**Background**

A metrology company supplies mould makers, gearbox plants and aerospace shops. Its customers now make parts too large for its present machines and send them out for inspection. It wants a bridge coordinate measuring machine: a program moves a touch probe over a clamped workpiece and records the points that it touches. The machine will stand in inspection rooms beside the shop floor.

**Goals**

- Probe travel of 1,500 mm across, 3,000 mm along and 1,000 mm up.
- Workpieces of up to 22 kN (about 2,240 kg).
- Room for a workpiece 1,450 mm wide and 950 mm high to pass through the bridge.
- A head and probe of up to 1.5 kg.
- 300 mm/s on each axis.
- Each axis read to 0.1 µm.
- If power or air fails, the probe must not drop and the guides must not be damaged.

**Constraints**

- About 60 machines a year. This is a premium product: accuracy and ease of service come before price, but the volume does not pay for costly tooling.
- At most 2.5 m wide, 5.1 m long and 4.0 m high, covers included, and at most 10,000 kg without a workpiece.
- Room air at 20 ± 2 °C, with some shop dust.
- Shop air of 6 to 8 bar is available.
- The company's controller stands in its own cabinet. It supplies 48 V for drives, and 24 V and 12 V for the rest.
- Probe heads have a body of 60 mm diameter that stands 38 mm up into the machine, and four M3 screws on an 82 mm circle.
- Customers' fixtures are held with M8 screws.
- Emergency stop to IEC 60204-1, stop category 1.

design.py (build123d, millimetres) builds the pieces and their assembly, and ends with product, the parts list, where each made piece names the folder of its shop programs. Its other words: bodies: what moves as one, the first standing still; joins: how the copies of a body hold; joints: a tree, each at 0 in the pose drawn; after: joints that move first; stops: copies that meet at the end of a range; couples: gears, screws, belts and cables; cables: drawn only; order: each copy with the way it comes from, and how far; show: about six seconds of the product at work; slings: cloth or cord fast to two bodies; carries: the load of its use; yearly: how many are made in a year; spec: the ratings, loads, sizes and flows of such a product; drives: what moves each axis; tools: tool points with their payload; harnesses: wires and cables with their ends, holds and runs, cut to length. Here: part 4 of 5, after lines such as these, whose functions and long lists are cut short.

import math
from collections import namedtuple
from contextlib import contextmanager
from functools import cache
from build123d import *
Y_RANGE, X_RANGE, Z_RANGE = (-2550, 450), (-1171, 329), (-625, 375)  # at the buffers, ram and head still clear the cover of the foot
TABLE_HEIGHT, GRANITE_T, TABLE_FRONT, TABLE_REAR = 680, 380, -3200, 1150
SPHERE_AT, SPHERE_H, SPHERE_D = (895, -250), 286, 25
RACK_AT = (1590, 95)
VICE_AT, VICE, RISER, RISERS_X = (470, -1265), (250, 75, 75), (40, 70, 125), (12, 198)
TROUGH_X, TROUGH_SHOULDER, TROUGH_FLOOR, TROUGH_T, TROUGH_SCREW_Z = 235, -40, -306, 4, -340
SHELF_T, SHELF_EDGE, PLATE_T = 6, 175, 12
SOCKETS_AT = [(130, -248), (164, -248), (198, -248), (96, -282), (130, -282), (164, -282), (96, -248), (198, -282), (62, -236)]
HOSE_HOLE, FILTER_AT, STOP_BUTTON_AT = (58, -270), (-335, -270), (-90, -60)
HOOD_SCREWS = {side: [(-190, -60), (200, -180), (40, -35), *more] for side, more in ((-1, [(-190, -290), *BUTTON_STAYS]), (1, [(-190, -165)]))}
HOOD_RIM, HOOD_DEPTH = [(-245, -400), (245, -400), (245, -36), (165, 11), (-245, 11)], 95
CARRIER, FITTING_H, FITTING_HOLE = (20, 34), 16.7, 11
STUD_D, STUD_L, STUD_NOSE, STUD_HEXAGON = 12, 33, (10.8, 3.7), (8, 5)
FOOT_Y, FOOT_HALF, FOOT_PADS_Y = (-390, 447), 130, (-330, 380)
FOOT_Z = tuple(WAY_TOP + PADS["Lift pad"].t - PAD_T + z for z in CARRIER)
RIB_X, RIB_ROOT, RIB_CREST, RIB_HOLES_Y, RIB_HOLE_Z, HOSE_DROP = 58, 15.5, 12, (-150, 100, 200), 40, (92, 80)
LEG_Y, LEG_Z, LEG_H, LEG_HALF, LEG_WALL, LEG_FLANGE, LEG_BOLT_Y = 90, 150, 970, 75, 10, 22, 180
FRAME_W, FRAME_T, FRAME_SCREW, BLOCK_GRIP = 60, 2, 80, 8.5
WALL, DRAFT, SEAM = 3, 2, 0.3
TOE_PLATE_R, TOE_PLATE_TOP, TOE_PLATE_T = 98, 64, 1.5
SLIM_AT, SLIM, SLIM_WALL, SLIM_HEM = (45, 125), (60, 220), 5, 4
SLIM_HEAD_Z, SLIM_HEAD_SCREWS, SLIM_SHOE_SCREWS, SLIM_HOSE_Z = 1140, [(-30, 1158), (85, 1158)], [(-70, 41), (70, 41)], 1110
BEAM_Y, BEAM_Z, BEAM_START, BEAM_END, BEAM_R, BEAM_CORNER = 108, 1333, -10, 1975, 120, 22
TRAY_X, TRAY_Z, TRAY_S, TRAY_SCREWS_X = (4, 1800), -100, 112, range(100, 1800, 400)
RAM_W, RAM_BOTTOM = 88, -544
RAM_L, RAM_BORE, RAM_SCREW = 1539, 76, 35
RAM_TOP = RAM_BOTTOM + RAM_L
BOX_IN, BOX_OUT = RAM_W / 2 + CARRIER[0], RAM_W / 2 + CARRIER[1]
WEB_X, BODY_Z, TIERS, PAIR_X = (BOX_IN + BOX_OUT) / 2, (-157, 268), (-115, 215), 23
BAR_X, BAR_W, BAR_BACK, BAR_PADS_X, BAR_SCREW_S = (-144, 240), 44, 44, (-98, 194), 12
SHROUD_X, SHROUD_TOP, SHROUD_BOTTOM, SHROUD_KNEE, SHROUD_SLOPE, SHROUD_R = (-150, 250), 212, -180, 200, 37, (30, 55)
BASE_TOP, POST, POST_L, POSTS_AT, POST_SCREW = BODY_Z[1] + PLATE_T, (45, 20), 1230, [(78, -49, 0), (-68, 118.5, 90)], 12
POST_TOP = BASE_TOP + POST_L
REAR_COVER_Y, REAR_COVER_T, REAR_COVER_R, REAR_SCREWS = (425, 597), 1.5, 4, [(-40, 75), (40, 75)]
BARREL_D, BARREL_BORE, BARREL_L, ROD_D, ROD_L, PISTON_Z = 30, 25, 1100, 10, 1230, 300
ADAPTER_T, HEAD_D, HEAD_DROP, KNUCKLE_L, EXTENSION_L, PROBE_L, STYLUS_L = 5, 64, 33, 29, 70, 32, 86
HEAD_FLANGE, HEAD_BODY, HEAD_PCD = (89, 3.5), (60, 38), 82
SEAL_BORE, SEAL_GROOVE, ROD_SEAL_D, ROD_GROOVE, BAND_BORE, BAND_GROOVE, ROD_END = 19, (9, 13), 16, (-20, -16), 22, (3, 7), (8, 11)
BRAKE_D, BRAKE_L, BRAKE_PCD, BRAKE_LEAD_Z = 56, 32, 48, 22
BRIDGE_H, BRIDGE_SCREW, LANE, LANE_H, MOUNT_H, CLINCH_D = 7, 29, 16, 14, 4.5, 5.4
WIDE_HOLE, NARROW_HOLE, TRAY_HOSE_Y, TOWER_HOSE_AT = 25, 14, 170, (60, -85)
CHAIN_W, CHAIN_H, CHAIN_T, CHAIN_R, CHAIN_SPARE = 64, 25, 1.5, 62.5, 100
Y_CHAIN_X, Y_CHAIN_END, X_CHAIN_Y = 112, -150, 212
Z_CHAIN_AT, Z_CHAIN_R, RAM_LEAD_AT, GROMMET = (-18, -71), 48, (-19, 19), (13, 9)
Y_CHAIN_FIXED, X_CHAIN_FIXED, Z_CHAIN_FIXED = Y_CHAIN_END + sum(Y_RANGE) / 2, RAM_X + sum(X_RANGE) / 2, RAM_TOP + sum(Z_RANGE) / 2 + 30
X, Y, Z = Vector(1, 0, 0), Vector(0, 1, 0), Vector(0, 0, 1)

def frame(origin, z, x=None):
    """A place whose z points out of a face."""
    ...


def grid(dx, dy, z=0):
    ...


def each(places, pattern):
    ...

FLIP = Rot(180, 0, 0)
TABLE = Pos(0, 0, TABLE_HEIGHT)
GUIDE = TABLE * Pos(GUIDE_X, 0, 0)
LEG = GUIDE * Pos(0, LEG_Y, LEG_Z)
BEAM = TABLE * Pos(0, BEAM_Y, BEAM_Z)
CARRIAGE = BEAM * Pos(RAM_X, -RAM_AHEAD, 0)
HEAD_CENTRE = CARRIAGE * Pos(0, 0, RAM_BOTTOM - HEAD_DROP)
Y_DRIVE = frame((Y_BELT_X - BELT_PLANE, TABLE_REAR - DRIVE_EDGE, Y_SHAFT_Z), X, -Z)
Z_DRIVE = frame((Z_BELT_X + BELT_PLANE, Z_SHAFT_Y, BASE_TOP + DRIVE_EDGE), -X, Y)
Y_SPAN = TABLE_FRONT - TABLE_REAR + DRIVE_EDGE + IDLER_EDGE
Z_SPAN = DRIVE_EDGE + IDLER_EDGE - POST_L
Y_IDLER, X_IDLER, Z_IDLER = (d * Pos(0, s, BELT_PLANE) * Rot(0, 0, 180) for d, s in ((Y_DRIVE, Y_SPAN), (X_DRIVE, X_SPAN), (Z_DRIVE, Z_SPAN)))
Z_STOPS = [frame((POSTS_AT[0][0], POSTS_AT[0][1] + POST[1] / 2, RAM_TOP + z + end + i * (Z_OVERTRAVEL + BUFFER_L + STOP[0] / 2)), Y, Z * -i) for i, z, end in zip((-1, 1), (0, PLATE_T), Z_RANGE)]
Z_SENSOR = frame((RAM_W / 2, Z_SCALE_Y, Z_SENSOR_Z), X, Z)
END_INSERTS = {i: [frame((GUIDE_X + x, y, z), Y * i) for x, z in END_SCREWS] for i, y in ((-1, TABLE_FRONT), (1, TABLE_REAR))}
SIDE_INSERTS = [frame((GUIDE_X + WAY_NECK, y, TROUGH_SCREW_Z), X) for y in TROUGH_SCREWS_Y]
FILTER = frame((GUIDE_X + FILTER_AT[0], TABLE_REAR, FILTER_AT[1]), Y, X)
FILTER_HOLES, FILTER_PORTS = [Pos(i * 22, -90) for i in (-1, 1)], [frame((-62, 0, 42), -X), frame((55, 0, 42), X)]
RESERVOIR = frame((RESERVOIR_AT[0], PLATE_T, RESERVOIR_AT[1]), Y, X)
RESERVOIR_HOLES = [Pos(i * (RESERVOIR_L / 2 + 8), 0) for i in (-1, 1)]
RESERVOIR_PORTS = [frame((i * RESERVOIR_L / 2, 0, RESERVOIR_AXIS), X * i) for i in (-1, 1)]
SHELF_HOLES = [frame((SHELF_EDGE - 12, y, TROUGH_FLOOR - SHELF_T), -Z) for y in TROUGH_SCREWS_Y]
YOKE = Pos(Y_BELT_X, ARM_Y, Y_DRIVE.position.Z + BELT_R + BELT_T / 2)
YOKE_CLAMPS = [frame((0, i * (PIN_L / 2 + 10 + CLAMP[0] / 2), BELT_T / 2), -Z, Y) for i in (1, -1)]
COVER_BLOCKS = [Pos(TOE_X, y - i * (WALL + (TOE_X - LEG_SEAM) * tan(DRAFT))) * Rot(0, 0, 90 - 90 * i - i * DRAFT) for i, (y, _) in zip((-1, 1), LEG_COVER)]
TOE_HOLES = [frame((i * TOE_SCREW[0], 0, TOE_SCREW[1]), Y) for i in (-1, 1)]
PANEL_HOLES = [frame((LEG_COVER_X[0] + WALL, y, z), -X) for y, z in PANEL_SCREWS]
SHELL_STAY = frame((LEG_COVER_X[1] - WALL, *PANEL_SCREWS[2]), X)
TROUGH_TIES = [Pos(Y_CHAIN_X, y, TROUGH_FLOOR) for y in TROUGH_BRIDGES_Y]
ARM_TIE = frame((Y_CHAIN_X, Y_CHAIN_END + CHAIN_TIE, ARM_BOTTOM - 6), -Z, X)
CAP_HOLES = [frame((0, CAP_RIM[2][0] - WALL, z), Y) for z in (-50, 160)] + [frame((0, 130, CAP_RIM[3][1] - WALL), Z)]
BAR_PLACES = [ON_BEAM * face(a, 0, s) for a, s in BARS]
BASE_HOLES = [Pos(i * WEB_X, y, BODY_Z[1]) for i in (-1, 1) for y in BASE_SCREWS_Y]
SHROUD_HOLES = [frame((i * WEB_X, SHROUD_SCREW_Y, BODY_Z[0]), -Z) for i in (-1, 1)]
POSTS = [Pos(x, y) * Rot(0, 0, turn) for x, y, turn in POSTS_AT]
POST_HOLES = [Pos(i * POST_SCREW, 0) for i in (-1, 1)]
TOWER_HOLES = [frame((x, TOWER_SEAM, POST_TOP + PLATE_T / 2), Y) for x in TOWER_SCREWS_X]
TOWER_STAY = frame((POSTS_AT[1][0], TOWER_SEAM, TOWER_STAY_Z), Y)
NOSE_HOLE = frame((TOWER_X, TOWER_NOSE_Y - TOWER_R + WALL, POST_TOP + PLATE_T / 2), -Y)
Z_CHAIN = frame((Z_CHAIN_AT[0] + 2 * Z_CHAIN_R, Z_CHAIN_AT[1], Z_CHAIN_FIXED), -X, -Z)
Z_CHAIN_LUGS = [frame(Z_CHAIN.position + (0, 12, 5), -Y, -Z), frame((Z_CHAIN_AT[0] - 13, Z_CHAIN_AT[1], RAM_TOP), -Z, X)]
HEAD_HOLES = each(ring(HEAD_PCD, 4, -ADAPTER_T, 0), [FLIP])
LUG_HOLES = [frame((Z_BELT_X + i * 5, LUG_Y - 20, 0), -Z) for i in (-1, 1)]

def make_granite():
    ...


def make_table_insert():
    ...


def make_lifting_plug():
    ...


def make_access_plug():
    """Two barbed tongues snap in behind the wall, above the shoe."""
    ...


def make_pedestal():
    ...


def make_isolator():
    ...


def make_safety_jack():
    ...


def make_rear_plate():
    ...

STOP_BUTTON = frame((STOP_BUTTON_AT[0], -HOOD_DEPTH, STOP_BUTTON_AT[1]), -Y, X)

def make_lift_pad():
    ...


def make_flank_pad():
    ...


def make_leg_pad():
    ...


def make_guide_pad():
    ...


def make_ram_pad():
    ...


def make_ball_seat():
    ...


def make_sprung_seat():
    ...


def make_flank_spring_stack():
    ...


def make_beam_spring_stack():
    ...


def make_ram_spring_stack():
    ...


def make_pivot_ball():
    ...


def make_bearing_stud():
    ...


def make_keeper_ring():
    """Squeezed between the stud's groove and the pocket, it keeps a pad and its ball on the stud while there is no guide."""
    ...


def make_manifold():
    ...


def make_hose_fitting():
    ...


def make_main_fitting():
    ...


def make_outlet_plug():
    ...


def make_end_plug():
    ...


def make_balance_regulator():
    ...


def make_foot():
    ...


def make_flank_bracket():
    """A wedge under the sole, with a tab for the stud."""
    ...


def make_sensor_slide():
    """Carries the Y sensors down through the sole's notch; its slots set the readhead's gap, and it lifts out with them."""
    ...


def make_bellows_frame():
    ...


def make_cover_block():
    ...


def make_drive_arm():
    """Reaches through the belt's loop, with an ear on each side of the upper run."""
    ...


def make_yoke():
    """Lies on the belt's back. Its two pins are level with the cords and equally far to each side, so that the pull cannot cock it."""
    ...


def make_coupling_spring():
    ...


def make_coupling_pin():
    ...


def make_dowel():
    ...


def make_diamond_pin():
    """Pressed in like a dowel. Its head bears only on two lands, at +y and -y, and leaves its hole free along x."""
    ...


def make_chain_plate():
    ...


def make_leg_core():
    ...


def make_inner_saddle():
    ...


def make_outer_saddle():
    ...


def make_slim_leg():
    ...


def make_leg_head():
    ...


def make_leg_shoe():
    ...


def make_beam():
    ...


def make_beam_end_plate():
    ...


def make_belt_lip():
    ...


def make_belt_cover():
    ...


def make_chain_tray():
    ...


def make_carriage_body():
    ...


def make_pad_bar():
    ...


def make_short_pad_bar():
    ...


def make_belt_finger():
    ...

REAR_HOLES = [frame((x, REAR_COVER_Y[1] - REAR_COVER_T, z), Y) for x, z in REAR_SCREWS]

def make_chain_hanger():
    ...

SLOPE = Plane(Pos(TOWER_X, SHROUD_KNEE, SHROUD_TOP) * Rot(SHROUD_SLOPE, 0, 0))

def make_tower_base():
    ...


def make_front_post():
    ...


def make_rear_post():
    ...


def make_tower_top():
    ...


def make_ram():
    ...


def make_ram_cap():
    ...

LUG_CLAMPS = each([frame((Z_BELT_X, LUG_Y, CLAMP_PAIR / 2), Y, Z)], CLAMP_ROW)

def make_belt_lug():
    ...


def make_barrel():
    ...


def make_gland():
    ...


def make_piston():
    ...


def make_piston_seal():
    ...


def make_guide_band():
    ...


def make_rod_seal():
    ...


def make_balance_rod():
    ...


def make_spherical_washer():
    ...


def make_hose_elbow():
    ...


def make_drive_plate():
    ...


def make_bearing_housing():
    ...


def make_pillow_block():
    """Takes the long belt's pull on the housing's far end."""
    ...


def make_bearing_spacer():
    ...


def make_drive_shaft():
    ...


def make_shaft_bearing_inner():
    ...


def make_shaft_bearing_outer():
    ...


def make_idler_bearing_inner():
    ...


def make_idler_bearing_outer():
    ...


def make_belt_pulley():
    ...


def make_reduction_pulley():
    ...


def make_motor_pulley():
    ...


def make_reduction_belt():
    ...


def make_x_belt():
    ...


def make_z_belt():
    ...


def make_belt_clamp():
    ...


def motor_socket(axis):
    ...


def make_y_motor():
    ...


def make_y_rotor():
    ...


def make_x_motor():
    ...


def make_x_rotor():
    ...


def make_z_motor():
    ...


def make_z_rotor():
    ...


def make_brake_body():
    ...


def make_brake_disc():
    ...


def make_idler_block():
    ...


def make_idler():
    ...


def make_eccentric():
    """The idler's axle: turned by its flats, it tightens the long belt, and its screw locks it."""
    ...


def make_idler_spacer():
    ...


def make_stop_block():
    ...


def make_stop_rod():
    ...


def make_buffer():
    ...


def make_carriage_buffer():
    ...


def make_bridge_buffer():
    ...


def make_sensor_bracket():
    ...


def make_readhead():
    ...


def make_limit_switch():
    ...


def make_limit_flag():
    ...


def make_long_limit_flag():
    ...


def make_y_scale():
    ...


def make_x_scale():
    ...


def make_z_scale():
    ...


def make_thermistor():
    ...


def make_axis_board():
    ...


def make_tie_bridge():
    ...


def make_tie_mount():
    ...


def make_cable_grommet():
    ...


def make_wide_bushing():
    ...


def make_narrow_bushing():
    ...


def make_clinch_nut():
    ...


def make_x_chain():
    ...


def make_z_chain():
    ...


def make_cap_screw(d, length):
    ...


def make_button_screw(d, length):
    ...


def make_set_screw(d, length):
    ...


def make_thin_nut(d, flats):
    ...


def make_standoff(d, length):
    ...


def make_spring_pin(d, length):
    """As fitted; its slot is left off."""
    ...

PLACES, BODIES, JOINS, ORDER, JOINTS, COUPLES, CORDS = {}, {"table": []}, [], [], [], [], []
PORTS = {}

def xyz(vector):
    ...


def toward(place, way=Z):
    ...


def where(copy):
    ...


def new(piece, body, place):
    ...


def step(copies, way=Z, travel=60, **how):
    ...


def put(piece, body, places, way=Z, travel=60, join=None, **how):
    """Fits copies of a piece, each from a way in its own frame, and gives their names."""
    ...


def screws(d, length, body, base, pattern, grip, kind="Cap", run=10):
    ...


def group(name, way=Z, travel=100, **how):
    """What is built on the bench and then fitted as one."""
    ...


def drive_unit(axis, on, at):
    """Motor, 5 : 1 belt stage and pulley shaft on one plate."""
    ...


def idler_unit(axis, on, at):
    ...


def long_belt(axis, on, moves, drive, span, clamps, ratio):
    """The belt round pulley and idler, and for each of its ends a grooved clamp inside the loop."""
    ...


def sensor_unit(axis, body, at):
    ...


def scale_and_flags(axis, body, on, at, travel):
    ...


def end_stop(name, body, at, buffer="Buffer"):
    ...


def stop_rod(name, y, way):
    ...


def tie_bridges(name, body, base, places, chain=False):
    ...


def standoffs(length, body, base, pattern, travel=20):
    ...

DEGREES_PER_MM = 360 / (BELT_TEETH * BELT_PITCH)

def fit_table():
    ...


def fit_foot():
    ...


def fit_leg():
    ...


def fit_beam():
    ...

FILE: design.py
def fit_tower():
    cap, tip = CARRIAGE * Pos(0, 0, RAM_TOP), CARRIAGE * Pos(0, 0, POST_TOP + PLATE_T)
    with group("tower frame"):
        put("Tower base", "carriage", CARRIAGE * Pos(0, 0, BODY_Z[1]))
        for piece, at in zip(("Front post", "Rear post"), POSTS):
            put(piece, "carriage", CARRIAGE * Pos(0, 0, BASE_TOP) * at)
        screws(6, 20, "carriage", CARRIAGE * Pos(0, 0, BASE_TOP), each(each(POSTS, POST_HOLES), [FLIP]), PLATE_T - 6.5)
        sensor_unit("Z", "carriage", CARRIAGE * Z_SENSOR)
        end_stop("Z lower stop", "carriage", CARRIAGE * Z_STOPS[0])
    screws(6, 25, "carriage", CARRIAGE, BASE_HOLES, PLATE_T)
    drive_unit("Z", "carriage", CARRIAGE * Z_DRIVE)
    with group("ram", Z, POST_TOP - RAM_BOTTOM + 20):
        ram = put("Ram", "ram", CARRIAGE * Pos(0, 0, RAM_BOTTOM))
        scale_and_flags("Z", "ram", ram, CARRIAGE * Z_SENSOR, (-Z_RANGE[1], -Z_RANGE[0]))
        PORTS["Z thermistor"] = put("Thermistor", "ram", cap * frame((-30, -RAM_W / 2, -45), -Y, Z), join=(ram, "glue"))
        with group("balance", Z, BARREL_L + 20):
            put("Cable grommet", "ram", [cap * Pos(*at) for at in (Z_CHAIN_AT, RAM_LEAD_AT)], join=(put("Ram cap", "ram", cap), "press"))
            put("Belt lug", "ram", cap * Pos(0, 0, PLATE_T))
            screws(5, 25, "ram", cap * Pos(0, 0, PLATE_T), LUG_HOLES, PLATE_T)
            with group("cylinder", -Z, 560):
                put("Balance rod", "carriage", CARRIAGE * Pos(0, 0, PISTON_Z + 9))
                put("Piston", "carriage", CARRIAGE * Pos(0, 0, PISTON_Z), -Z)  # with thread locker
                put("Piston seal", "carriage", CARRIAGE * Pos(0, 0, PISTON_Z + SEAL_GROOVE[0]), -Z)
                put("Guide band", "carriage", CARRIAGE * Pos(0, 0, PISTON_Z + BAND_GROOVE[0]), -Z)
                with group("gland", Z, 570):
                    gland = put("Gland", "ram", cap)
                    put("Rod seal", "ram", cap * Pos(0, 0, ROD_GROOVE[1]) * FLIP)
                put("Barrel", "ram", cap * Pos(0, 0, -4), -Z, 740, join=(gland, "glue"))
        screws(5, 25, "ram", cap, grid(2 * RAM_SCREW, 2 * RAM_SCREW), PLATE_T)
    end_stop("Z upper stop", "carriage", CARRIAGE * Z_STOPS[1])
    put("Rod nut", "carriage", CARRIAGE * Pos(0, 0, POST_TOP - 6.3) * FLIP, -Z)
    put("Spherical washer", "carriage", CARRIAGE * Pos(0, 0, POST_TOP) * FLIP, -Z)
    with group("tower head"):
        top = put("Tower top", "carriage", CARRIAGE * Pos(0, 0, POST_TOP))
        put("Narrow bushing", "carriage", tip * Pos(*TOWER_HOSE_AT), join=(top, "press"))
        idler_unit("Z", "carriage", CARRIAGE * Z_IDLER)
    screws(6, 25, "carriage", tip, each(POSTS, POST_HOLES), 0)
    put("Spherical washer", "carriage", tip)
    put("Rod nut", "carriage", tip * Pos(0, 0, 6.3))
    PORTS["balance"] = put("Hose elbow", "carriage", CARRIAGE * Pos(0, 0, PISTON_Z + 9 + ROD_L) * Rot(0, 0, -55))
    long_belt("Z", "carriage", "ram", CARRIAGE * Z_DRIVE, Z_SPAN, each([cap * Pos(0, 0, PLATE_T)], LUG_CLAMPS), DEGREES_PER_MM)
    put("Z chain", "carriage", CARRIAGE * Z_CHAIN, path=[[0, -150, 0]])
    for body, lug in zip(("carriage", "ram"), Z_CHAIN_LUGS):
        screws(4, 10, body, CARRIAGE, [lug], CHAIN_T, "Button")


REAR_FACE, FRONT_FACE = (GUIDE * Pos(0, y) for y in (TABLE_REAR + PLATE_T, TABLE_FRONT - PLATE_T))


def fit_y_drive():
    with group("rear end", Y, 350):
        plate = put("Rear plate", "table", GUIDE * Pos(0, TABLE_REAR))
        put("Wide bushing", "table", REAR_FACE * frame((HOSE_HOLE[0], 0, HOSE_HOLE[1]), Y), join=(plate, "press"))
        drive_unit("Y", "table", GUIDE * Y_DRIVE)
        stop_rod("Y rear stop", TABLE_REAR, -Y)
        PORTS["sockets"] = put("Panel socket", "table", [REAR_FACE * frame((x, 0, z), Y, X) for x, z in SOCKETS_AT])
    screws(8, 30, "table", TABLE, END_INSERTS[1], PLATE_T)
    with group("front end", -Y, 350):
        plate = put("Front plate", "table", FRONT_FACE)
        put("Wide bushing", "table", FRONT_FACE * frame((HOSE_HOLE[0], 0, HOSE_HOLE[1]), -Y), join=(plate, "press"))
        idler_unit("Y", "table", GUIDE * Y_IDLER)
        stop_rod("Y front stop", TABLE_FRONT, Y)
    screws(8, 30, "table", TABLE, END_INSERTS[-1], PLATE_T)
    put("Filter regulator", "table", TABLE * FILTER)
    screws(8, 20, "table", TABLE * FILTER, FILTER_HOLES, 3)
    PORTS["filter"] = put("Main fitting", "table", each([TABLE * FILTER], FILTER_PORTS), travel=20)
    tank = GUIDE * Pos(0, TABLE_REAR) * RESERVOIR
    put("Air reservoir", "table", tank)
    screws(5, 12, "table", tank, RESERVOIR_HOLES, 3)
    PORTS["reservoir"] = put("Main fitting", "table", each([tank], RESERVOIR_PORTS), travel=20)
    long_belt("Y", "table", "bridge", GUIDE * Y_DRIVE, Y_SPAN, each([GUIDE * YOKE], YOKE_CLAMPS), -DEGREES_PER_MM)
    with group("chain shelf", X, 250):
        put("Chain shelf", "table", GUIDE)
        put("Y chain", "table", GUIDE * frame((Y_CHAIN_X, Y_CHAIN_FIXED, TROUGH_FLOOR + CHAIN_H / 2), Z, -Y), -Y, 150)
        tie_bridges("trough ties", "table", GUIDE, TROUGH_TIES, True)
    screws(8, 20, "table", TABLE, SIDE_INSERTS, SHELF_T)
    tie_bridges("arm ties", "bridge", GUIDE, [ARM_TIE], True)


def fit_table_covers():
    put("Side cover", "table", GUIDE, X, 200)
    screws(5, 10, "table", GUIDE, SHELF_HOLES, TROUGH_T, "Flanged")
    for piece, y, ends in (("Front bellows", TABLE_FRONT, ("Front plate-1", "Bellows frame-1")), ("Rear bellows", FOOT_Y[1] + FRAME_W, ("Rear plate-1", "Bellows frame-2"))):
        cloth = put(piece, "table", GUIDE * Pos(0, y))
        JOINS.extend([cloth, end, "glue"] for end in ends)  # self-adhesive hook-and-loop tape, so that they lift off for cleaning
    for side, y in ((1, TABLE_REAR), (-1, TABLE_FRONT)):
        at = GUIDE * Pos(0, y)
        pattern = [frame((x, side * (HOOD_DEPTH - WALL), z), Y * side) for x, z in HOOD_SCREWS[side]]
        standoffs(80, "table", at, pattern)
        if side > 0:
            put("Rear hood", "table", at, Y, 120)
        else:
            with group("front hood", -Y, 120):
                put("Front hood", "table", at)
                put("Stop button", "table", at * STOP_BUTTON)
                put("Stop contacts", "table", at * STOP_BUTTON, -Z)
        screws(5, 10, "table", at, pattern, WALL, "Button")


def fit_bridge_covers():
    standoffs(30, "bridge", GUIDE, [SHELL_STAY])
    put("Leg shell", "bridge", GUIDE, X, 300)
    put("Toe plate", "bridge", GUIDE * COVER_BLOCKS[0] * Pos(0, WALL), Y)
    screws(5, 12, "bridge", GUIDE * COVER_BLOCKS[0], TOE_HOLES, WALL + TOE_PLATE_T, "Button")
    screws(5, 10, "bridge", GUIDE, each(COVER_BLOCKS[1:], TOE_HOLES) + [SHELL_STAY], WALL, "Button")
    standoffs(47, "bridge", GUIDE, PANEL_HOLES[:2], 150)
    put("Panel spacer", "bridge", GUIDE * PANEL_HOLES[2] * Pos(0, 0, -5))
    put("Leg panel", "bridge", GUIDE, path=[[-30, 0, 0], [0, -1200, 0]])
    screws(5, 10, "bridge", GUIDE, PANEL_HOLES[:2], WALL, "Button")
    screws(5, 16, "bridge", GUIDE, PANEL_HOLES[2:], WALL, "Button")
    for piece, side, x in (("Left cap", -1, BEAM_START), ("Right cap", 1, BEAM_END)):
        put(piece, "bridge", BEAM * Pos(x, 0), X * side, 150)
        screws(4, 10, "bridge", BEAM * Pos(x + side * PLATE_T / 2, 0), CAP_HOLES, WALL, "Button")

    standoffs(20, "carriage", CARRIAGE, each(SHROUD_HOLES, [Pos(0, 0, 20)]))
    standoffs(50, "carriage", CARRIAGE, [TOWER_STAY])
    with group("carriage cover", -Y, 600):
        shroud = put("Shroud", "carriage", CARRIAGE)
        for piece, side, x in zip(("Left cheek", "Right cheek"), (-1, 1), SHROUD_X):
            put(piece, "carriage", CARRIAGE * Pos(x, 0), X * side, join=(shroud, "glue"))
        put("Tower collar", "carriage", CARRIAGE * SLOPE.location, join=(shroud, "glue"))
        put("Tower front", "carriage", CARRIAGE, join=(shroud, "glue"))
    screws(5, 10, "carriage", CARRIAGE, each(SHROUD_HOLES, [Pos(0, 0, 20)]) + [NOSE_HOLE], WALL, "Button")
    put("Rear cover", "carriage", CARRIAGE, Y, 200)
    screws(4, 8, "carriage", CARRIAGE, REAR_HOLES, REAR_COVER_T, "Button")
    with group("tower back", Y, 200):
        put("Drive hump", "carriage", CARRIAGE, Y, join=(put("Tower back", "carriage", CARRIAGE), "glue"))
    screws(5, 10, "carriage", CARRIAGE, TOWER_HOLES + [TOWER_STAY], WALL, "Button")


def fit_head():
    end = CARRIAGE * Pos(0, 0, RAM_BOTTOM)
    put("Head adapter", "ram", end, -Z)
    screws(5, 16, "ram", end * FLIP, grid(2 * RAM_SCREW, 2 * RAM_SCREW), ADAPTER_T, "Countersunk")
    step([new(f"Head {part}", body, HEAD_CENTRE) for part, body in (("mount", "ram"), ("swivel", "swivel"), ("knuckle", "knuckle"))], -Z)
    screws(3, 8, "ram", end, HEAD_HOLES, HEAD_FLANGE[1], run=100)
    for piece, drop in (("Probe extension", 0), ("Probe", EXTENSION_L), ("Stylus", EXTENSION_L + PROBE_L)):
        put(piece, "knuckle", HEAD_CENTRE * Pos(0, 0, -KNUCKLE_L - drop), -Z)


def fit_accessories():
    with group("reference sphere"):
        step([new(piece, "table", TABLE * Pos(*SPHERE_AT)) for piece in ("Sphere stand", "Reference sphere")])
    step([new(piece, "table", TABLE * Pos(*RACK_AT)) for piece in ("Rack base", "Stylus rack")], path=[[0, 0, 20], [0, -900, 0], [0, 0, 400]])
    JOINS.append(["Rack base-1", "Granite-1", "rests"])
    risers = put("Riser", "table", [TABLE * Pos(*VICE_AT) * Pos(x, 0) for x in RISERS_X], join=("Granite-1", "rests"))
    vice = put("Vice", "table", TABLE * Pos(*VICE_AT, RISER[2]))
    JOINS.extend([vice, riser, "rests"] for riser in risers)


# ---------------------------------------------------------------- cables and hoses

HARNESSES = []
ENCODER = [("A_P", "green"), ("A_N", "yellow"), ("B_P", "grey"), ("B_N", "pink"), ("R_P", "orange"), ("R_N", "violet")]
DRAIN = ("SHIELD", "grey")  # the screen's drain wire, earthed at the controller
TRUNK = [("VIN", "red"), ("GND", "black"), *ENCODER, ("LIMIT1", "white"), ("LIMIT2", "brown"), ("TEMP", "blue"), ("TEMP_RET", "white"), DRAIN]
HEAD_CORES = [("PROBE", "white"), ("PROBE_RET", "brown"), ("A_MOTOR+", "green"), ("A_MOTOR-", "yellow"), ("B_MOTOR+", "grey"), ("B_MOTOR-", "pink"), ("LOCK+", "blue"), ("LOCK-", "red"),
              ("A_ANGLE", "black"), ("B_ANGLE", "violet"), ("HEAD_REF", "orange"), ("HEAD_0V", "white"), ("HEAD_SENSE", "brown"), DRAIN]
HEAD_AMPS, BRAKE_AMPS = (0.01, 0.01, *[0.35] * 6), 0.46
MOTOR_CORES = [("MOTOR+", "red"), ("MOTOR-", "black"), ("PE", "green-yellow"), ("TACHO+", "white 0.14 mm2"), ("TACHO-", "blue 0.14 mm2"), ("SHIELD", "grey 0.14 mm2"),
               ("BRAKE+", "brown 0.25 mm2"), ("BRAKE-", "pink 0.25 mm2")]
WARMTH = [("TEMP", "white"), ("TEMP_RET", "brown")]
MAIN_HOSE, PAD_HOSE = {"kind": "PU hose 8x5.5", "d": 8}, {"kind": "PU hose 4x2.5", "d": 4}
AIR, SIGNAL, POWER = -1, 0, 1

# Free lengths between the ends and holds of each harness, in the order of its runs
CUT_LENGTHS = {
    "Foot air": [145, 130, 115, 100, 90, 72, 515, 435, 620, 450, 320, 450, 438],
    "manifold link": [425],
    "ram right upper pad": [125],
    "regulator feed": [225],
    "ram right lower pad": [405],
    "lower bar right pad": [506],
    "front bar right pad": [290],
    "ram rear right lower pad": [355],
    "ram rear right upper pad": [160],
    "short bar right pad": [220],
    "rear bar right pad": [130, 135, 150, 79],
    "ram left upper pad": [110],
    "ram front upper pad": [335],
    "ram front lower pad": [485],
    "ram left lower pad": [380],
    "lower bar left pad": [476],
    "front bar left pad": [245],
    "ram rear left lower pad": [360],
    "ram rear left upper pad": [170],
    "rear bar left pad": [175, 266],
    "Y sensors": [195, 215, 210, 590, 255, 270, 285],
    "X sensors": [120, 125, 120, 320, 170, 110, 115],
    "Z sensors": [245, 200, 175, 170, 100, 90],
    "X thermistor": [395, 430],
    "Tower": [260, 260, 260, 280, 290, 760, 135, 1680, 390, 260, 260, 285],
    "Z brake": [38],
    "Y motor": [290],
    "X and Z motors": [365, 375, 980, 1060, 1846, 420, 265, 817, 1096, 350, 195, 560, 365, 190, 455, 130],
    "Signals": [360, 360, 365, 375, 980, 1060, 1846, 415, 245, 815, 1096, 385, 195, 555, 215, 325, 125, 350, 395, 180],
    "reservoir feed": [78],
    "Air to the leg": [460, 980, 1060, 1846, 445, 140],
    "Air to the beam": [390, 445, 420, 230, 820, 1096, 425, 80, 230, 365, 365, 365, 365, 1360],
    "Table": [265, 490, 490, 490, 490, 490, 490, 490, 490, 610, 300, 205, 265, 100],
}


def terminal(copy, by, at, base=None):
    place = (where(copy) if base is None else base) * at
    return {"on": copy, "by": by, "at": xyz(place.position), "out": xyz(toward(place)), "row": xyz(toward(place, X))}


def fitting(copy):
    mouths = {"Hose fitting": Pos(0, 0, FITTING_H), "Main fitting": Pos(0, 0, 20), "Hose elbow": frame((18.5, 0, 12), X)}
    return terminal(copy, "fitting", mouths[copy.split("-")[0]])


def pad_end(name):
    """Each pad gets its hose on the bench."""
    return fitting(PORTS[name]) | {"after": PORTS[name]}


def socket(number):
    return terminal(PORTS["sockets"][number - 1], "solder", Pos(0, 0, -PLATE_T - 2) * FLIP) | {"pitch": 1.2, "after": "@rear end"}


def plug(axis, ref):
    return {"board": PORTS[f"{axis} board"], "ref": ref, "keyed": "numbered sleeve"}


def tie(copy, across_by=0, height=LANE_H, way=1):
    place = where(copy) * Pos(across_by * LANE, 0, height)
    return {"tie": copy, "at": xyz(place.position), "along": xyz(toward(place, Y * way))}


def mount(on, base, point, out, along, bundle=4, at_once=False):
    """Sticks a tie mount on a piece, and gives the hold on it."""
    body = next(name for name, copies in BODIES.items() if on in copies)
    copy = put("Tie mount", body, base * frame(point, out, along.cross(out)), travel=8, join=(on, "glue"))
    return tie(copy, height=MOUNT_H + bundle / 2 + 0.3) | ({"after": copy} if at_once else {})


def cable(kind, start, finish, cores, amps=(), prefix="", **size):
    amps = [*amps, *[0.01] * len(cores)]
    return {"kind": f"{len(cores)}x{kind}", **size, "from": start, "to": finish, "cores": [[prefix + net, str(k + 1), str(k + 1), colour, amps[k]] for k, (net, colour) in enumerate(cores)]}


def run(base, *stations):
    """Ends and holds by name, and between them points in a sub-assembly's frame."""
    return [s if isinstance(s, str) else xyz((base * Pos(*s)).position) for s in stations]


def in_chain(axis, start, finish):
    return {"via": [start, finish], "chain": True, "in": f"{axis} chain-1"}


def harness(name, ends, holds, runs, cables, **more):
    """Laid at this point of the order."""
    lengths, laid = iter(CUT_LENGTHS.get(name, [])), []
    for way in runs:
        way = way if isinstance(way, dict) else {"via": way}
        via = [item for s in way["via"][:-1] for item in ([s, next(lengths, 0)] if isinstance(s, str) else [s])]
        laid.append({**way, "via": via + way["via"][-1:]})
    HARNESSES.append({"name": name, "after": ORDER[-1]["put"][0], "ends": ends, "holds": holds, "runs": laid, "cables": cables, **more})


def hose(name, source, base, *way, to=None, size=PAD_HOSE, **holds):
    harness(name, {"a": fitting(source), "b": fitting(to) if to else pad_end(name)}, holds, [run(base, "a", *way, "b")], [{**size, "from": "a", "to": "b"}])


def trunk_holds(lane):
    """One lane of each strain relief bridge from the rear plate to the carriage."""
    trough, tray = PORTS["trough ties"], PORTS["tray ties"]
    return {"rear": tie(trough[0], lane, way=-1), "middle": tie(trough[1], lane, way=-1), "y fixed": tie(trough[2], lane, way=-1), "y moving": tie(PORTS["arm ties"][0], lane),
            "leg top": tie(PORTS["leg ties"][1], -lane), "saddle": tie(PORTS["saddle ties"][0], lane, way=-1),
            "tray": tie(tray[0], lane), "x fixed": tie(tray[1], lane), "x moving": tie(PORTS["hanger ties"][0], lane, way=-1)}


def trunk_runs(**trough):
    return [{"via": ["rear", "middle", "y fixed"], **trough}, in_chain("Y", "y fixed", "y moving"), ["leg top", "saddle", "tray", "x fixed"], in_chain("X", "x fixed", "x moving")]


def on_rib(y, bundle, side=1):
    lean = (RIB_ROOT - RIB_CREST) / (LEG_Z + 3 - FOOT_Z[1])
    return mount("Foot-1", GUIDE, (side * (RIB_X + RIB_ROOT - 90 * lean), y, FOOT_Z[1] + 90), X * side + Z * lean, Z, bundle)


def motor_plug(axis):
    return terminal(f"{axis} motor-1", "Mini-Fit 2x4", motor_socket(axis))


def head_coupler(way, mates):
    """The inline pair on the carriage at which the head's cable parts."""
    return {"by": "Micro-Fit 2x7", "at": xyz((CARRIAGE * Pos(132, 130, 225)).position), "out": xyz(way), "row": [0, 0, 1], "body": "carriage", "mates": mates}


def motor_cable(axis, start, amps):
    """The tachometer's pair is twisted and has a screen of its own; the earth core bonds the motor and the slide that carries it."""
    cores, d = (MOTOR_CORES, 7.4) if axis == "Z" else (MOTOR_CORES[:6], 6.6)
    return cable("0.5 screened robot cable", start, axis, cores, (amps, amps, 0, 0.01, 0.01, 0, BRAKE_AMPS, BRAKE_AMPS), f"{axis}_", d=d)


def brake_leads():
    """The coil's two leads go to the last two ways of the Z motor's socket."""
    ends = {"coil": terminal("Brake body-1", "lead", frame((BRAKE_D / 2, 0, BRAKE_LEAD_Z), X, Y)), "socket": terminal("Z motor-1", "solder", motor_socket("Z") * frame((12, 0, -3), X, Y))}
    wires = [["Z_BRAKE+", "coil.1", "socket.7", "0.25 mm2 brown", BRAKE_AMPS], ["Z_BRAKE-", "coil.2", "socket.8", "0.25 mm2 pink", BRAKE_AMPS]]
    harness("Z brake", ends, {}, [["coil", "socket"]], [], wires=wires)


def fit_trunks():
    brake_leads()
    harness("Y motor", {"1": socket(1), "Y": motor_plug("Y")}, {}, [run(GUIDE, "1", (135, 1020, -245), (168, 980, -214), "Y")], [motor_cable("Y", "1", 3.5)])
    harness("X and Z motors", {"2": socket(2), "3": socket(3), "X": motor_plug("X"), "Z": motor_plug("Z")},
            {**trunk_holds(POWER), "leg foot": tie(PORTS["leg ties"][0], -1), "top": mount("Carriage body-1", CARRIAGE, (10, 385, BODY_Z[1]), Z, -Y, 7.4),
             "rib": on_rib(12, 13), "end": mount("Beam end plate-1", BEAM, (BEAM_END + PLATE_T, 118, 105), X, Z, 6.6)},
            [["2", "rear"], ["3", "rear"], *trunk_runs(), run(GUIDE, "y moving", (115, -30, -150), (92, 10, -60), (91, 12, -10), "rib", "leg foot", (100, 20, 520), "leg top"),
             run(BEAM, "saddle", (1945, 205, -90), (1982, 195, -30), (2003, 130, 25), "end", (2008, 102, 160), (2035, 55, 185), "X"),
             run(CARRIAGE, "x moving", (95, 568, 60), (120, 555, 130), (118, 500, 188), (105, 465, 232), (62, 425, 278), "top", "Z")],
            [motor_cable("X", "2", 1.6), motor_cable("Z", "3", 3.5)])
    harness("Signals", {**{str(k): socket(k) for k in (4, 5, 6, 8)}, **{axis: plug(axis, "J1") for axis in "YXZ"}, "head": head_coupler(Y, "Tower.trunk")},
            {**trunk_holds(SIGNAL), "leg foot": tie(PORTS["leg ties"][0]), "web": tie(PORTS["web ties"][0]), "crest": PORTS["crest"], "rib": on_rib(36, 13)},
            [["4", "rear"], ["5", "rear"], ["6", "rear"], ["8", "rear"], *trunk_runs(cover="ties"),
             {"via": run(GUIDE, "y moving", (100, -10, -165), (92, 34, -70), (91, 36, -10), "rib", "leg foot", (100, 42, 520), "leg top"), "cover": "ties"}, ["leg foot", "Y"],
             run(CARRIAGE, "x moving", (85, 552, 60), (102, 535, 130), (98, 490, 195), "crest", "web", (115, 200, 185), (105, 90, 128), "Z"), run(CARRIAGE, "web", (120, 200, 150), (110, 100, 58), "X"), ["web", "head"]],
            [*[cable("0.14 twisted-pair screened robot cable", str(k), axis, TRUNK, (0.2, 0.2)) for k, axis in zip((4, 5, 6), "YXZ")],
             cable("0.14 twisted-pair screened robot cable", "8", "head", HEAD_CORES, HEAD_AMPS)])
    leg = PORTS["leg manifold ends"]
    air, runs = trunk_holds(AIR), trunk_runs()
    lower = {name: air.pop(name) for name in ("rear", "middle", "y fixed", "y moving")}
    hose("reservoir feed", PORTS["filter"][1], GUIDE, to=PORTS["reservoir"][0], size=MAIN_HOSE)
    harness("Air to the leg", {"a": fitting(PORTS["reservoir"][1]), "b": fitting(leg[1])}, {**lower, "rib": on_rib(135, 8)},
            [run(GUIDE, "a", (48, 1205, -270), (HOSE_HOLE[0], TABLE_REAR, HOSE_HOLE[1]), "rear"), *runs[:2], run(GUIDE, "y moving", (85, 20, -172), (92, 85, -70), (92, 92, -10), "rib", "b")],
            [{**MAIN_HOSE, "from": "a", "to": "b"}])
    along_tray = {f"m{k}": mount("Chain tray-1", BEAM, (x, 167, TRAY_Z), Z, -X) for k, x in enumerate(range(1520, 0, -350))}
    harness("Air to the beam", {"a": fitting(leg[0]), "b": fitting(PORTS["right manifold ends"][0]), "c": fitting(PORTS["leg manifold"][0]), "d": pad_end("slim leg pad")},
            {**air, **along_tray, "web": tie(PORTS["web ties"][0], 1)},
            [["a", "leg top"], run(GUIDE, "c", (85, 205, 390), "leg top"), *runs[2:], run(CARRIAGE, "x moving", (75, 530, 62), (88, 512, 130), (86, 475, 205), (88, 410, 248), "web", "b"),
             run(TABLE, "tray", *along_tray, (SLIM_AT[0], 278, 1232), (SLIM_AT[0], 280, 1160), (SLIM_AT[0], 235, SLIM_HOSE_Z), (SLIM_AT[0], 190, 1050), "d")],
            [{**MAIN_HOSE, "from": "a", "to": "b"}, {**PAD_HOSE, "from": "c", "to": "d"}])
    along_trough = {f"m{k}": mount("Chain shelf-1", GUIDE, (56, y, TROUGH_FLOOR), Z, -Y, 5) for k, y in enumerate(range(900, TABLE_FRONT, -475))}
    harness("Table", {"7": socket(7), "stop": terminal("Stop contacts-1", "screw", frame((15, 0, -35), X, Y), GUIDE * Pos(0, TABLE_FRONT) * STOP_BUTTON), "air": terminal("Filter regulator-1", "lead", frame((51, -40, 42), X)),
                       "9": socket(9), "t": thermistor("Y")}, {**along_trough, "plate": mount("Rear plate-1", REAR_FACE, (-90, 0, -213), Y, -X)},
            [run(GUIDE, "7", *along_trough, (HOSE_HOLE[0], TABLE_FRONT - 6, HOSE_HOLE[1]), (30, TABLE_FRONT - 60, -200), "stop"),
             run(GUIDE, "7", (80, 1110, -252), (HOSE_HOLE[0], TABLE_REAR + 6, HOSE_HOLE[1] + 8), (40, 1185, -225), "plate", (-235, 1180, -218), "air"), ["9", "m0"], ["m4", "t"]],
            [cable("0.34 cable", "7", "stop", [("STOP_A", "brown"), ("STOP_A_RET", "blue"), ("STOP_B", "black"), ("STOP_B_RET", "white")], [0.1] * 4),
             {"kind": "2x0.14 cable", "from": "7", "to": "air", "cores": [["AIR1", "5", "1", "brown", 0.1], ["AIR2", "6", "2", "blue", 0.1]]},
             cable("0.14 cable", "t", "9", WARMTH)])


def sensor_leads(axis, holds, way, ends=-1):
    """The readhead and both limit switches: together as far as the last hold, then each to its socket."""
    sensors = {"head": terminal(PORTS[f"{axis} readhead"], "lead", frame((18 * ends, 0, 9), X * ends)), **{f"limit {k + 1}": terminal(copy, "lead", Pos(0, 0, 30)) for k, copy in enumerate(PORTS[f"{axis} limits"])}}
    harness(f"{axis} sensors", {**sensors, **{ref: plug(axis, ref) for ref in ("J2", "J3", "J4")}}, holds, way + [["last", ref] for ref in ("J2", "J3", "J4")],
            [cable("0.08 twisted-pair screened cable", "head", "J2", [("+5V", "brown"), ("GND", "white"), *ENCODER, DRAIN], (0.12, 0.12), d=4.3),
             *[cable("0.14 cable", f"limit {k}", f"J{k + 2}", [("+12V", "brown"), ("GND", "blue"), (f"LIMIT{k}", "black")]) for k in (1, 2)]])


def thermistor(axis):
    """Each lies on what carries that axis's scale: the granite, the beam and the ram."""
    return terminal(PORTS[f"{axis} thermistor"], "lead", frame((8, 0, 3), X))


def fit_leads():
    warmth = cable("0.14 robot cable", "t", "J5", WARMTH)
    gather = [[name, "first"] for name in ("head", "limit 1", "limit 2")]
    notch = (-112, 5, FOOT_Z[0])
    sensor_leads("Y", {"first": on_rib(0, 8, -1), "last": tie(PORTS["leg ties"][0], 1, 12)},
                 [run(GUIDE, "head", (-128, 10, -65), notch, "first"), run(GUIDE, "limit 1", (-96, 40, -62), notch, "first"), run(GUIDE, "limit 2", (-96, 25, -82), notch, "first"),
                  run(GUIDE, "first", (-92, 35, 118), (-108, 82, 75), (-RIB_X, 100, RIB_HOLE_Z), (RIB_X, 100, RIB_HOLE_Z), (108, 72, 100), "last")])
    sensor_leads("X", {"first": PORTS["under the bar"], "last": mount("Carriage body-1", CARRIAGE, (BOX_OUT, 5, -30), X, Z, 8)},
                 gather + [run(CARRIAGE, "first", (-10, 118, -134), (35, 100, -134), (BOX_OUT, 98, -134), (112, 65, -115), (100, 14, -85), "last")])
    sensor_leads("Z", {"last": mount("Carriage body-1", CARRIAGE, (BOX_OUT, -35, 200), X, -Z, 8)},
                 [run(CARRIAGE, "head", (80, 22, 354), (126, -10, 280), "last"), run(CARRIAGE, "limit 1", (130, 5, 280), "last"), run(CARRIAGE, "limit 2", (124, 15, 275), "last")], 1)
    harness("X thermistor", {"t": thermistor("X"), "J5": plug("Y", "J5")}, {"m": mount("Leg core-1", LEG, (LEG_HALF, -40, 760), X, -Z)}, [run(GUIDE, "t", (0, -5, 1180), (25, -15, 1090), (75, -15, 1020), "m", (112, 85, 600), "J5")], [warmth])

    post = {f"m{k}": mount("Front post-1", CARRIAGE, (POSTS_AT[0][0] + POST[0] / 2, POSTS_AT[0][1], z), X, Z, 8 if z < 900 else 4) for k, z in enumerate(range(360, 1400, 250))}
    chain = {"z fixed": mount("Front post-1", CARRIAGE, Z_CHAIN_LUGS[0].position + Z * 25, -Y, -Z, 8),
             "z moving": {"by": "Cable grommet-1", "at": xyz((CARRIAGE * Pos(*Z_CHAIN_AT, RAM_TOP + PLATE_T / 2)).position), "along": [0, 0, -1]}}
    head = terminal("Head mount-1", "push-pull 14", Pos(0, 0, HEAD_DROP - ADAPTER_T + HEAD_BODY[1] + 2), HEAD_CENTRE) | {"fitted_in_place": True}
    harness("Tower", {"t": thermistor("Z"), "J5": plug("Z", "J5") | {"fitted_in_place": True}, "head": head, "trunk": head_coupler(-Y, "Signals.head") | {"fitted_in_place": True},
                      "a": fitting(PORTS["regulator"][1]), "b": fitting(PORTS["balance"])},
            {**post, **chain},
            [run(CARRIAGE, "J5", (126, -56, 170), (124, -52, 274), "m0", "m1", "m2", (122, -45, 950), (105, -60, 990), "z fixed"), run(CARRIAGE, "trunk", (136, 0, 228), (126, -46, 280), "m0"), in_chain("Z", "z fixed", "z moving"),
             run(CARRIAGE, "z moving", (-36, -70, RAM_TOP + 36), (-52, -62, RAM_TOP + 8), "t"), run(CARRIAGE, "z moving", (-18, -26, RAM_TOP + 58), (*RAM_LEAD_AT, RAM_TOP), (*RAM_LEAD_AT, -100), "head"),
             run(CARRIAGE, "a", (118, 25, 110), (138, -25, 230), (128, -42, 280), "m0"), run(CARRIAGE, "m2", "m3", "m4", (64, -88, POST_TOP - 25), (*TOWER_HOSE_AT, POST_TOP + 6), "b")],
            [warmth, cable("0.08 twisted-pair screened robot cable", "head", "trunk", HEAD_CORES, HEAD_AMPS), {**PAD_HOSE, "from": "a", "to": "b"}])


def fit_hoses():
    hole, front, rear = RIB_HOLE_Z, FOOT_PADS_Y[0] + HOSE_DROP[1], FOOT_PADS_Y[1] - HOSE_DROP[1]
    inward = [(100, 200, 80), (RIB_X, 200, hole)]
    ways = {"rear outer": ["leg", (92, rear, -23), (114, rear + 15, -125)], "rear inner": ["leg", *inward, (-RIB_X, 200, hole), (-92, rear, -23), (-114, rear + 15, -125)],
            "rear lift": ["leg", *inward, (5, rear + 20, 55)], "front lift": ["sole", (0, front - 20, 55)],
            **{f"front {side}": ["sole", (i * RIB_X, -150, hole), (i * 92, front, -23), (i * 114, front - 15, -125)] for side, i in (("outer", 1), ("inner", -1))}}
    harness("Foot air", {**{name: pad_end(f"{name} pad") for name in ways}, **{str(k): fitting(copy) for k, copy in enumerate(PORTS["leg manifold"][1:])}},
            {"leg": mount("Leg core-1", LEG, (LEG_HALF, 122, 70), X, -Z, 6), "sole": PORTS["over the sole"]},
            [*[[str(k), "leg"] for k in range(len(ways))], run(GUIDE, "leg", *inward, (RIB_X - 22, 197, hole), (10, 140, 10), "sole"), *[run(GUIDE, *way, name) for name, way in ways.items()]],
            [{**PAD_HOSE, "from": str(k), "to": name} for k, name in enumerate(ways)])

    PORTS["crest"] = mount("Carriage body-1", CARRIAGE, (BOX_OUT, 420, 245), X, -Y, 12)
    right, left = PORTS["right manifold"][::-1], PORTS["left manifold"]
    hose("manifold link", PORTS["right manifold ends"][1], CARRIAGE, (88, -60, 250), (55, -100, 250), (-55, -100, 250), (-88, -60, 250), to=PORTS["left manifold ends"][0], size=MAIN_HOSE)
    hose("ram right upper pad", right[0], CARRIAGE, (100, 45, 192), (104, 8, 189))
    hose("regulator feed", right[1], CARRIAGE, to=PORTS["regulator"][0])
    hose("ram right lower pad", right[2], CARRIAGE, (100, 80, 0), (122, 40, -70), (112, 4, -89))
    hose("lower bar right pad", right[3], CARRIAGE, (115, 92, 0), (170, 100, -115), (212, 136, -158))
    hose("front bar right pad", right[4], CARRIAGE, (135, 112, 110), (208, 104, 42))
    hose("ram rear right lower pad", right[5], CARRIAGE, (71, 148, 160), (35, 105, 70), (23, 96, -50))
    hose("ram rear right upper pad", right[6], CARRIAGE, (71, 156, 178), (32, 120, 182))
    hose("short bar right pad", right[7], CARRIAGE, (71, 178, 172), (38, 230, 190), (26, 275, 200))
    hose("rear bar right pad", right[8], CARRIAGE, (96, 215, 200), "m", "crest", (112, 468, 205), "bar", m=tie(PORTS["web ties"][0], -1, 10), crest=tie(PORTS["crest"]["tie"], -0.6, 6),
         bar=mount("Pad bar-3", CARRIAGE * BAR_PLACES[2], (160, 0, BAR_BACK), Z, X))
    hose("ram left upper pad", left[0], CARRIAGE, (-92, 45, 192), (-94, 8, 189))
    hose("ram front upper pad", left[1], CARRIAGE, (-88, 40, 155), (-86, -72, 165), (-35, -103, 184))
    hose("ram front lower pad", left[2], CARRIAGE, (-88, 60, 60), (-86, -72, -60), (-35, -103, -86))
    hose("ram left lower pad", left[3], CARRIAGE, (-92, 84, 40), (-105, 25, -80))
    hose("lower bar left pad", left[4], CARRIAGE, (-100, 94, 20), (-110, 98, -112), (-122, 134, -156))
    hose("front bar left pad", left[5], CARRIAGE, (-95, 130, 120), (-120, 108, 45))
    hose("ram rear left lower pad", left[6], CARRIAGE, (-71, 154, 156), (-35, 105, 70), (-23, 96, -50))
    hose("ram rear left upper pad", left[7], CARRIAGE, (-71, 166, 178), (-32, 120, 182))
    hose("rear bar left pad", left[8], CARRIAGE, (-88, 220, 200), "m", (-82, 425, 234), (-84, 470, 200), (-118, 496, 162), m=mount("Carriage body-1", CARRIAGE, (-BOX_OUT, 330, 242), -X, Y))


for stage in (fit_table, fit_foot, fit_leg, fit_beam, fit_tower, fit_y_drive, fit_hoses, fit_leads, fit_trunks, fit_head, fit_table_covers, fit_bridge_covers, fit_accessories):
    stage()


if __name__ == "__main__":
    assembly = Compound(children=[
        *[at * make_pedestal() for at in PLACES["Pedestal"]],  # Pedestal
        *[at * make_isolator() for at in PLACES["Isolator"]],  # Isolator
        *[at * make_safety_jack() for at in PLACES["Safety jack"]],  # Safety jack
        *[at * make_thin_nut(24, 36) for at in PLACES["Levelling nut"]],  # Levelling nut
        where("Granite-1") * make_granite(),  # Granite-1
        *[at * make_table_insert() for at in PLACES["Table insert"]],  # Table insert
        *[at * make_lifting_plug() for at in PLACES["Lifting plug"]],  # Lifting plug
        where("Y scale-1") * make_y_scale(),  # Y scale-1
        *[at * make_limit_flag() for at in PLACES["Limit flag"]],  # Limit flag
        where("Foot-1") * make_foot(),  # Foot-1
        *[at * make_cover_block() for at in PLACES["Cover block"]],  # Cover block
        *[at * make_cap_screw(5, 25) for at in PLACES["Cap screw M5x25"]],  # Cap screw M5x25
        *[at * make_lift_pad() for at in PLACES["Lift pad"]],  # Lift pad
        *[at * make_ball_seat() for at in PLACES["Ball seat"]],  # Ball seat

        *[at * make_pivot_ball() for at in PLACES["Pivot ball"]],  # Pivot ball
        *[at * make_hose_fitting() for at in PLACES["Hose fitting"]],  # Hose fitting
        *[at * make_bearing_stud() for at in PLACES["Bearing stud"]],  # Bearing stud
        *[at * make_thin_nut(STUD_D, 18) for at in PLACES["Stud nut"]],  # Stud nut
        *[at * make_flank_bracket() for at in PLACES["Flank bracket"]],  # Flank bracket
        *[at * make_guide_pad() for at in PLACES["Guide pad"]],  # Guide pad
        *[at * make_flank_pad() for at in PLACES["Flank pad"]],  # Flank pad
        *[at * make_flank_spring_stack() for at in PLACES["Flank spring stack"]],  # Flank spring stack
        *[at * make_beam_spring_stack() for at in PLACES["Beam spring stack"]],  # Beam spring stack
        *[at * make_keeper_ring() for at in PLACES["Keeper ring"]],  # Keeper ring
        *[at * make_dowel() for at in PLACES["Dowel"]],  # Dowel
        *[at * make_diamond_pin() for at in PLACES["Diamond pin"]],  # Diamond pin
        *[at * make_long_limit_flag() for at in PLACES["Long limit flag"]],  # Long limit flag
        *[at * make_set_screw(5, 5) for at in PLACES["Set screw M5x5"]],  # Set screw M5x5
        where("Sensor slide-1") * make_sensor_slide(),  # Sensor slide-1
        *[at * make_cap_screw(5, 20) for at in PLACES["Cap screw M5x20"]],  # Cap screw M5x20
        *[at * make_sprung_seat() for at in PLACES["Sprung seat"]],  # Sprung seat
        *[at * make_cap_screw(6, 25) for at in PLACES["Cap screw M6x25"]],  # Cap screw M6x25
        *[at * make_sensor_bracket() for at in PLACES["Sensor bracket"]],  # Sensor bracket
        *[at * make_readhead() for at in PLACES["Readhead"]],  # Readhead
        *[at * make_cap_screw(3, 12) for at in PLACES["Cap screw M3x12"]],  # Cap screw M3x12
        *[at * make_limit_switch() for at in PLACES["Limit switch"]],  # Limit switch
        *[at * make_thin_nut(8, 13) for at in PLACES["Switch nut"]],  # Switch nut
        *[at * make_cap_screw(4, 16) for at in PLACES["Cap screw M4x16"]],  # Cap screw M4x16
        where("Drive arm-1") * make_drive_arm(),  # Drive arm-1
        where("Yoke-1") * make_yoke(),  # Yoke-1
        *[at * make_coupling_spring() for at in PLACES["Coupling spring"]],  # Coupling spring
        *[at * make_coupling_pin() for at in PLACES["Coupling pin"]],  # Coupling pin
        where("Chain plate-1") * make_chain_plate(),  # Chain plate-1
        *[at * make_cap_screw(6, 16) for at in PLACES["Cap screw M6x16"]],  # Cap screw M6x16
        *[at * make_tie_mount() for at in PLACES["Tie mount"]],  # Tie mount
        *[at * make_bellows_frame() for at in PLACES["Bellows frame"]],  # Bellows frame
        *[at * make_button_screw(5, 10) for at in PLACES["Button screw M5x10"]],  # Button screw M5x10
        where("Leg core-1") * make_leg_core(),  # Leg core-1
        *[at * make_tie_bridge() for at in PLACES["Tie bridge"]],  # Tie bridge
        *[at * make_cap_screw(4, 12) for at in PLACES["Cap screw M4x12"]],  # Cap screw M4x12
        *[at * make_manifold() for at in PLACES["Manifold"]],  # Manifold
        *[at * make_outlet_plug() for at in PLACES["Outlet plug"]],  # Outlet plug
        *[at * make_main_fitting() for at in PLACES["Main fitting"]],  # Main fitting
        *[at * make_cap_screw(4, 25) for at in PLACES["Cap screw M4x25"]],  # Cap screw M4x25
        *[at * make_standoff(3, 6) for at in PLACES["Standoff M3x6"]],  # Standoff M3x6
        *[at * make_axis_board() for at in PLACES["Axis board"]],  # Axis board
        *[at * make_button_screw(3, 6) for at in PLACES["Button screw M3x6"]],  # Button screw M3x6
        where("Inner saddle-1") * make_inner_saddle(),  # Inner saddle-1
        *[at * make_cap_screw(8, 55) for at in PLACES["Cap screw M8x55"]],  # Cap screw M8x55
        where("Outer saddle-1") * make_outer_saddle(),  # Outer saddle-1
        *[at * make_cap_screw(10, 40) for at in PLACES["Cap screw M10x40"]],  # Cap screw M10x40
        where("Beam-1") * make_beam(),  # Beam-1
        where("X scale-1") * make_x_scale(),  # X scale-1
        *[at * make_thermistor() for at in PLACES["Thermistor"]],  # Thermistor
        where("Belt lip-1") * make_belt_lip(),  # Belt lip-1
        *[at * make_button_screw(4, 10) for at in PLACES["Button screw M4x10"]],  # Button screw M4x10
        where("Carriage body-1") * make_carriage_body(),  # Carriage body-1
        *[at * make_ram_pad() for at in PLACES["Ram pad"]],  # Ram pad
        *[at * make_ram_spring_stack() for at in PLACES["Ram spring stack"]],  # Ram spring stack
        where("Short pad bar-1") * make_short_pad_bar(),  # Short pad bar-1
        *[at * make_pad_bar() for at in PLACES["Pad bar"]],  # Pad bar
        where("Belt finger-1") * make_belt_finger(),  # Belt finger-1
        *[at * make_cap_screw(5, 16) for at in PLACES["Cap screw M5x16"]],  # Cap screw M5x16
        where("End plug-1") * make_end_plug(),  # End plug-1
        where("Balance regulator-1") * make_balance_regulator(),  # Balance regulator-1
        *[at * make_cap_screw(4, 35) for at in PLACES["Cap screw M4x35"]],  # Cap screw M4x35
        *[at * make_beam_end_plate() for at in PLACES["Beam end plate"]],  # Beam end plate
        *[at * make_drive_plate() for at in PLACES["Drive plate"]],  # Drive plate
        *[at * make_drive_shaft() for at in PLACES["Drive shaft"]],  # Drive shaft
        *[at * make_shaft_bearing_inner() for at in PLACES["Shaft bearing inner"]],  # Shaft bearing inner
        *[at * make_shaft_bearing_outer() for at in PLACES["Shaft bearing outer"]],  # Shaft bearing outer
        *[at * make_bearing_spacer() for at in PLACES["Bearing spacer"]],  # Bearing spacer
        *[at * make_bearing_housing() for at in PLACES["Bearing housing"]],  # Bearing housing
        *[at * make_pillow_block() for at in PLACES["Pillow block"]],  # Pillow block
        where("X motor-1") * make_x_motor(),  # X motor-1
        where("X rotor-1") * make_x_rotor(),  # X rotor-1
        *[at * make_belt_pulley() for at in PLACES["Belt pulley"]],  # Belt pulley
        *[at * make_set_screw(4, 8) for at in PLACES["Set screw M4x8"]],  # Set screw M4x8
        *[at * make_motor_pulley() for at in PLACES["Motor pulley"]],  # Motor pulley
        *[at * make_set_screw(4, 6) for at in PLACES["Set screw M4x6"]],  # Set screw M4x6
        *[at * make_spring_pin(3, 24) for at in PLACES["Spring pin 3x24"]],  # Spring pin 3x24
        *[at * make_spring_pin(3, 16) for at in PLACES["Spring pin 3x16"]],  # Spring pin 3x16
        *[at * make_reduction_pulley() for at in PLACES["Reduction pulley"]],  # Reduction pulley
        *[at * make_reduction_belt() for at in PLACES["Reduction belt"]],  # Reduction belt
        *[at * make_cap_screw(6, 20) for at in PLACES["Cap screw M6x20"]],  # Cap screw M6x20
        where("X belt-1") * make_x_belt(),  # X belt-1
        *[at * make_belt_clamp() for at in PLACES["Belt clamp"]],  # Belt clamp
        where("Belt cover-1") * make_belt_cover(),  # Belt cover-1
        *[at * make_idler_block() for at in PLACES["Idler block"]],  # Idler block
        *[at * make_idler_spacer() for at in PLACES["Idler spacer"]],  # Idler spacer
        *[at * make_idler() for at in PLACES["Idler"]],  # Idler
        *[at * make_idler_bearing_inner() for at in PLACES["Idler bearing inner"]],  # Idler bearing inner
        *[at * make_idler_bearing_outer() for at in PLACES["Idler bearing outer"]],  # Idler bearing outer
        *[at * make_eccentric() for at in PLACES["Eccentric"]],  # Eccentric
        *[at * make_cap_screw(6, 40) for at in PLACES["Cap screw M6x40"]],  # Cap screw M6x40
        *[at * make_stop_block() for at in PLACES["Stop block"]],  # Stop block
        *[at * make_buffer() for at in PLACES["Buffer"]],  # Buffer
        *[at * make_carriage_buffer() for at in PLACES["Carriage buffer"]],  # Carriage buffer
        where("Leg head-1") * make_leg_head(),  # Leg head-1
        *[at * make_cap_screw(8, 45) for at in PLACES["Cap screw M8x45"]],  # Cap screw M8x45
        where("Slim leg-1") * make_slim_leg(),  # Slim leg-1
        *[at * make_narrow_bushing() for at in PLACES["Narrow bushing"]],  # Narrow bushing
        where("Leg shoe-1") * make_leg_shoe(),  # Leg shoe-1
        where("Leg pad-1") * make_leg_pad(),  # Leg pad-1
        where("Access plug-1") * make_access_plug(),  # Access plug-1
        *[at * make_button_screw(6, 16) for at in PLACES["Button screw M6x16"]],  # Button screw M6x16
        where("Chain tray-1") * make_chain_tray(),  # Chain tray-1
        *[at * make_clinch_nut() for at in PLACES["Clinch nut"]],  # Clinch nut
        where("X chain-1") * make_x_chain(),  # X chain-1
        *[at * make_cap_screw(4, 14) for at in PLACES["Cap screw M4x14"]],  # Cap screw M4x14
        where("Chain hanger-1") * make_chain_hanger(),  # Chain hanger-1
        *[at * make_cap_screw(5, 12) for at in PLACES["Cap screw M5x12"]],  # Cap screw M5x12
        where("Tower base-1") * make_tower_base(),  # Tower base-1
        where("Front post-1") * make_front_post(),  # Front post-1
        where("Rear post-1") * make_rear_post(),  # Rear post-1
        where("Z motor-1") * make_z_motor(),  # Z motor-1
        where("Z rotor-1") * make_z_rotor(),  # Z rotor-1
        where("Brake body-1") * make_brake_body(),  # Brake body-1
        where("Brake disc-1") * make_brake_disc(),  # Brake disc-1
        *[at * make_cap_screw(3, 40) for at in PLACES["Cap screw M3x40"]],  # Cap screw M3x40
        where("Ram-1") * make_ram(),  # Ram-1
        where("Z scale-1") * make_z_scale(),  # Z scale-1
        where("Ram cap-1") * make_ram_cap(),  # Ram cap-1
        *[at * make_cable_grommet() for at in PLACES["Cable grommet"]],  # Cable grommet
        where("Belt lug-1") * make_belt_lug(),  # Belt lug-1
        where("Balance rod-1") * make_balance_rod(),  # Balance rod-1
        where("Piston-1") * make_piston(),  # Piston-1
        where("Piston seal-1") * make_piston_seal(),  # Piston seal-1
        where("Guide band-1") * make_guide_band(),  # Guide band-1
        where("Gland-1") * make_gland(),  # Gland-1
        where("Rod seal-1") * make_rod_seal(),  # Rod seal-1
        where("Barrel-1") * make_barrel(),  # Barrel-1
        *[at * make_thin_nut(ROD_D, 16) for at in PLACES["Rod nut"]],  # Rod nut
        *[at * make_spherical_washer() for at in PLACES["Spherical washer"]],  # Spherical washer
        where("Tower top-1") * make_tower_top(),  # Tower top-1
        where("Hose elbow-1") * make_hose_elbow(),  # Hose elbow-1
        where("Z belt-1") * make_z_belt(),  # Z belt-1
        where("Z chain-1") * make_z_chain(),  # Z chain-1
        where("Rear plate-1") * make_rear_plate(),  # Rear plate-1
        *[at * make_wide_bushing() for at in PLACES["Wide bushing"]],  # Wide bushing
        where("Y motor-1") * make_y_motor(),  # Y motor-1
        where("Y rotor-1") * make_y_rotor(),  # Y rotor-1
        *[at * make_stop_rod() for at in PLACES["Stop rod"]],  # Stop rod
        *[at * make_cap_screw(8, 30) for at in PLACES["Cap screw M8x30"]],  # Cap screw M8x30
        *[at * make_bridge_buffer() for at in PLACES["Bridge buffer"]],  # Bridge buffer
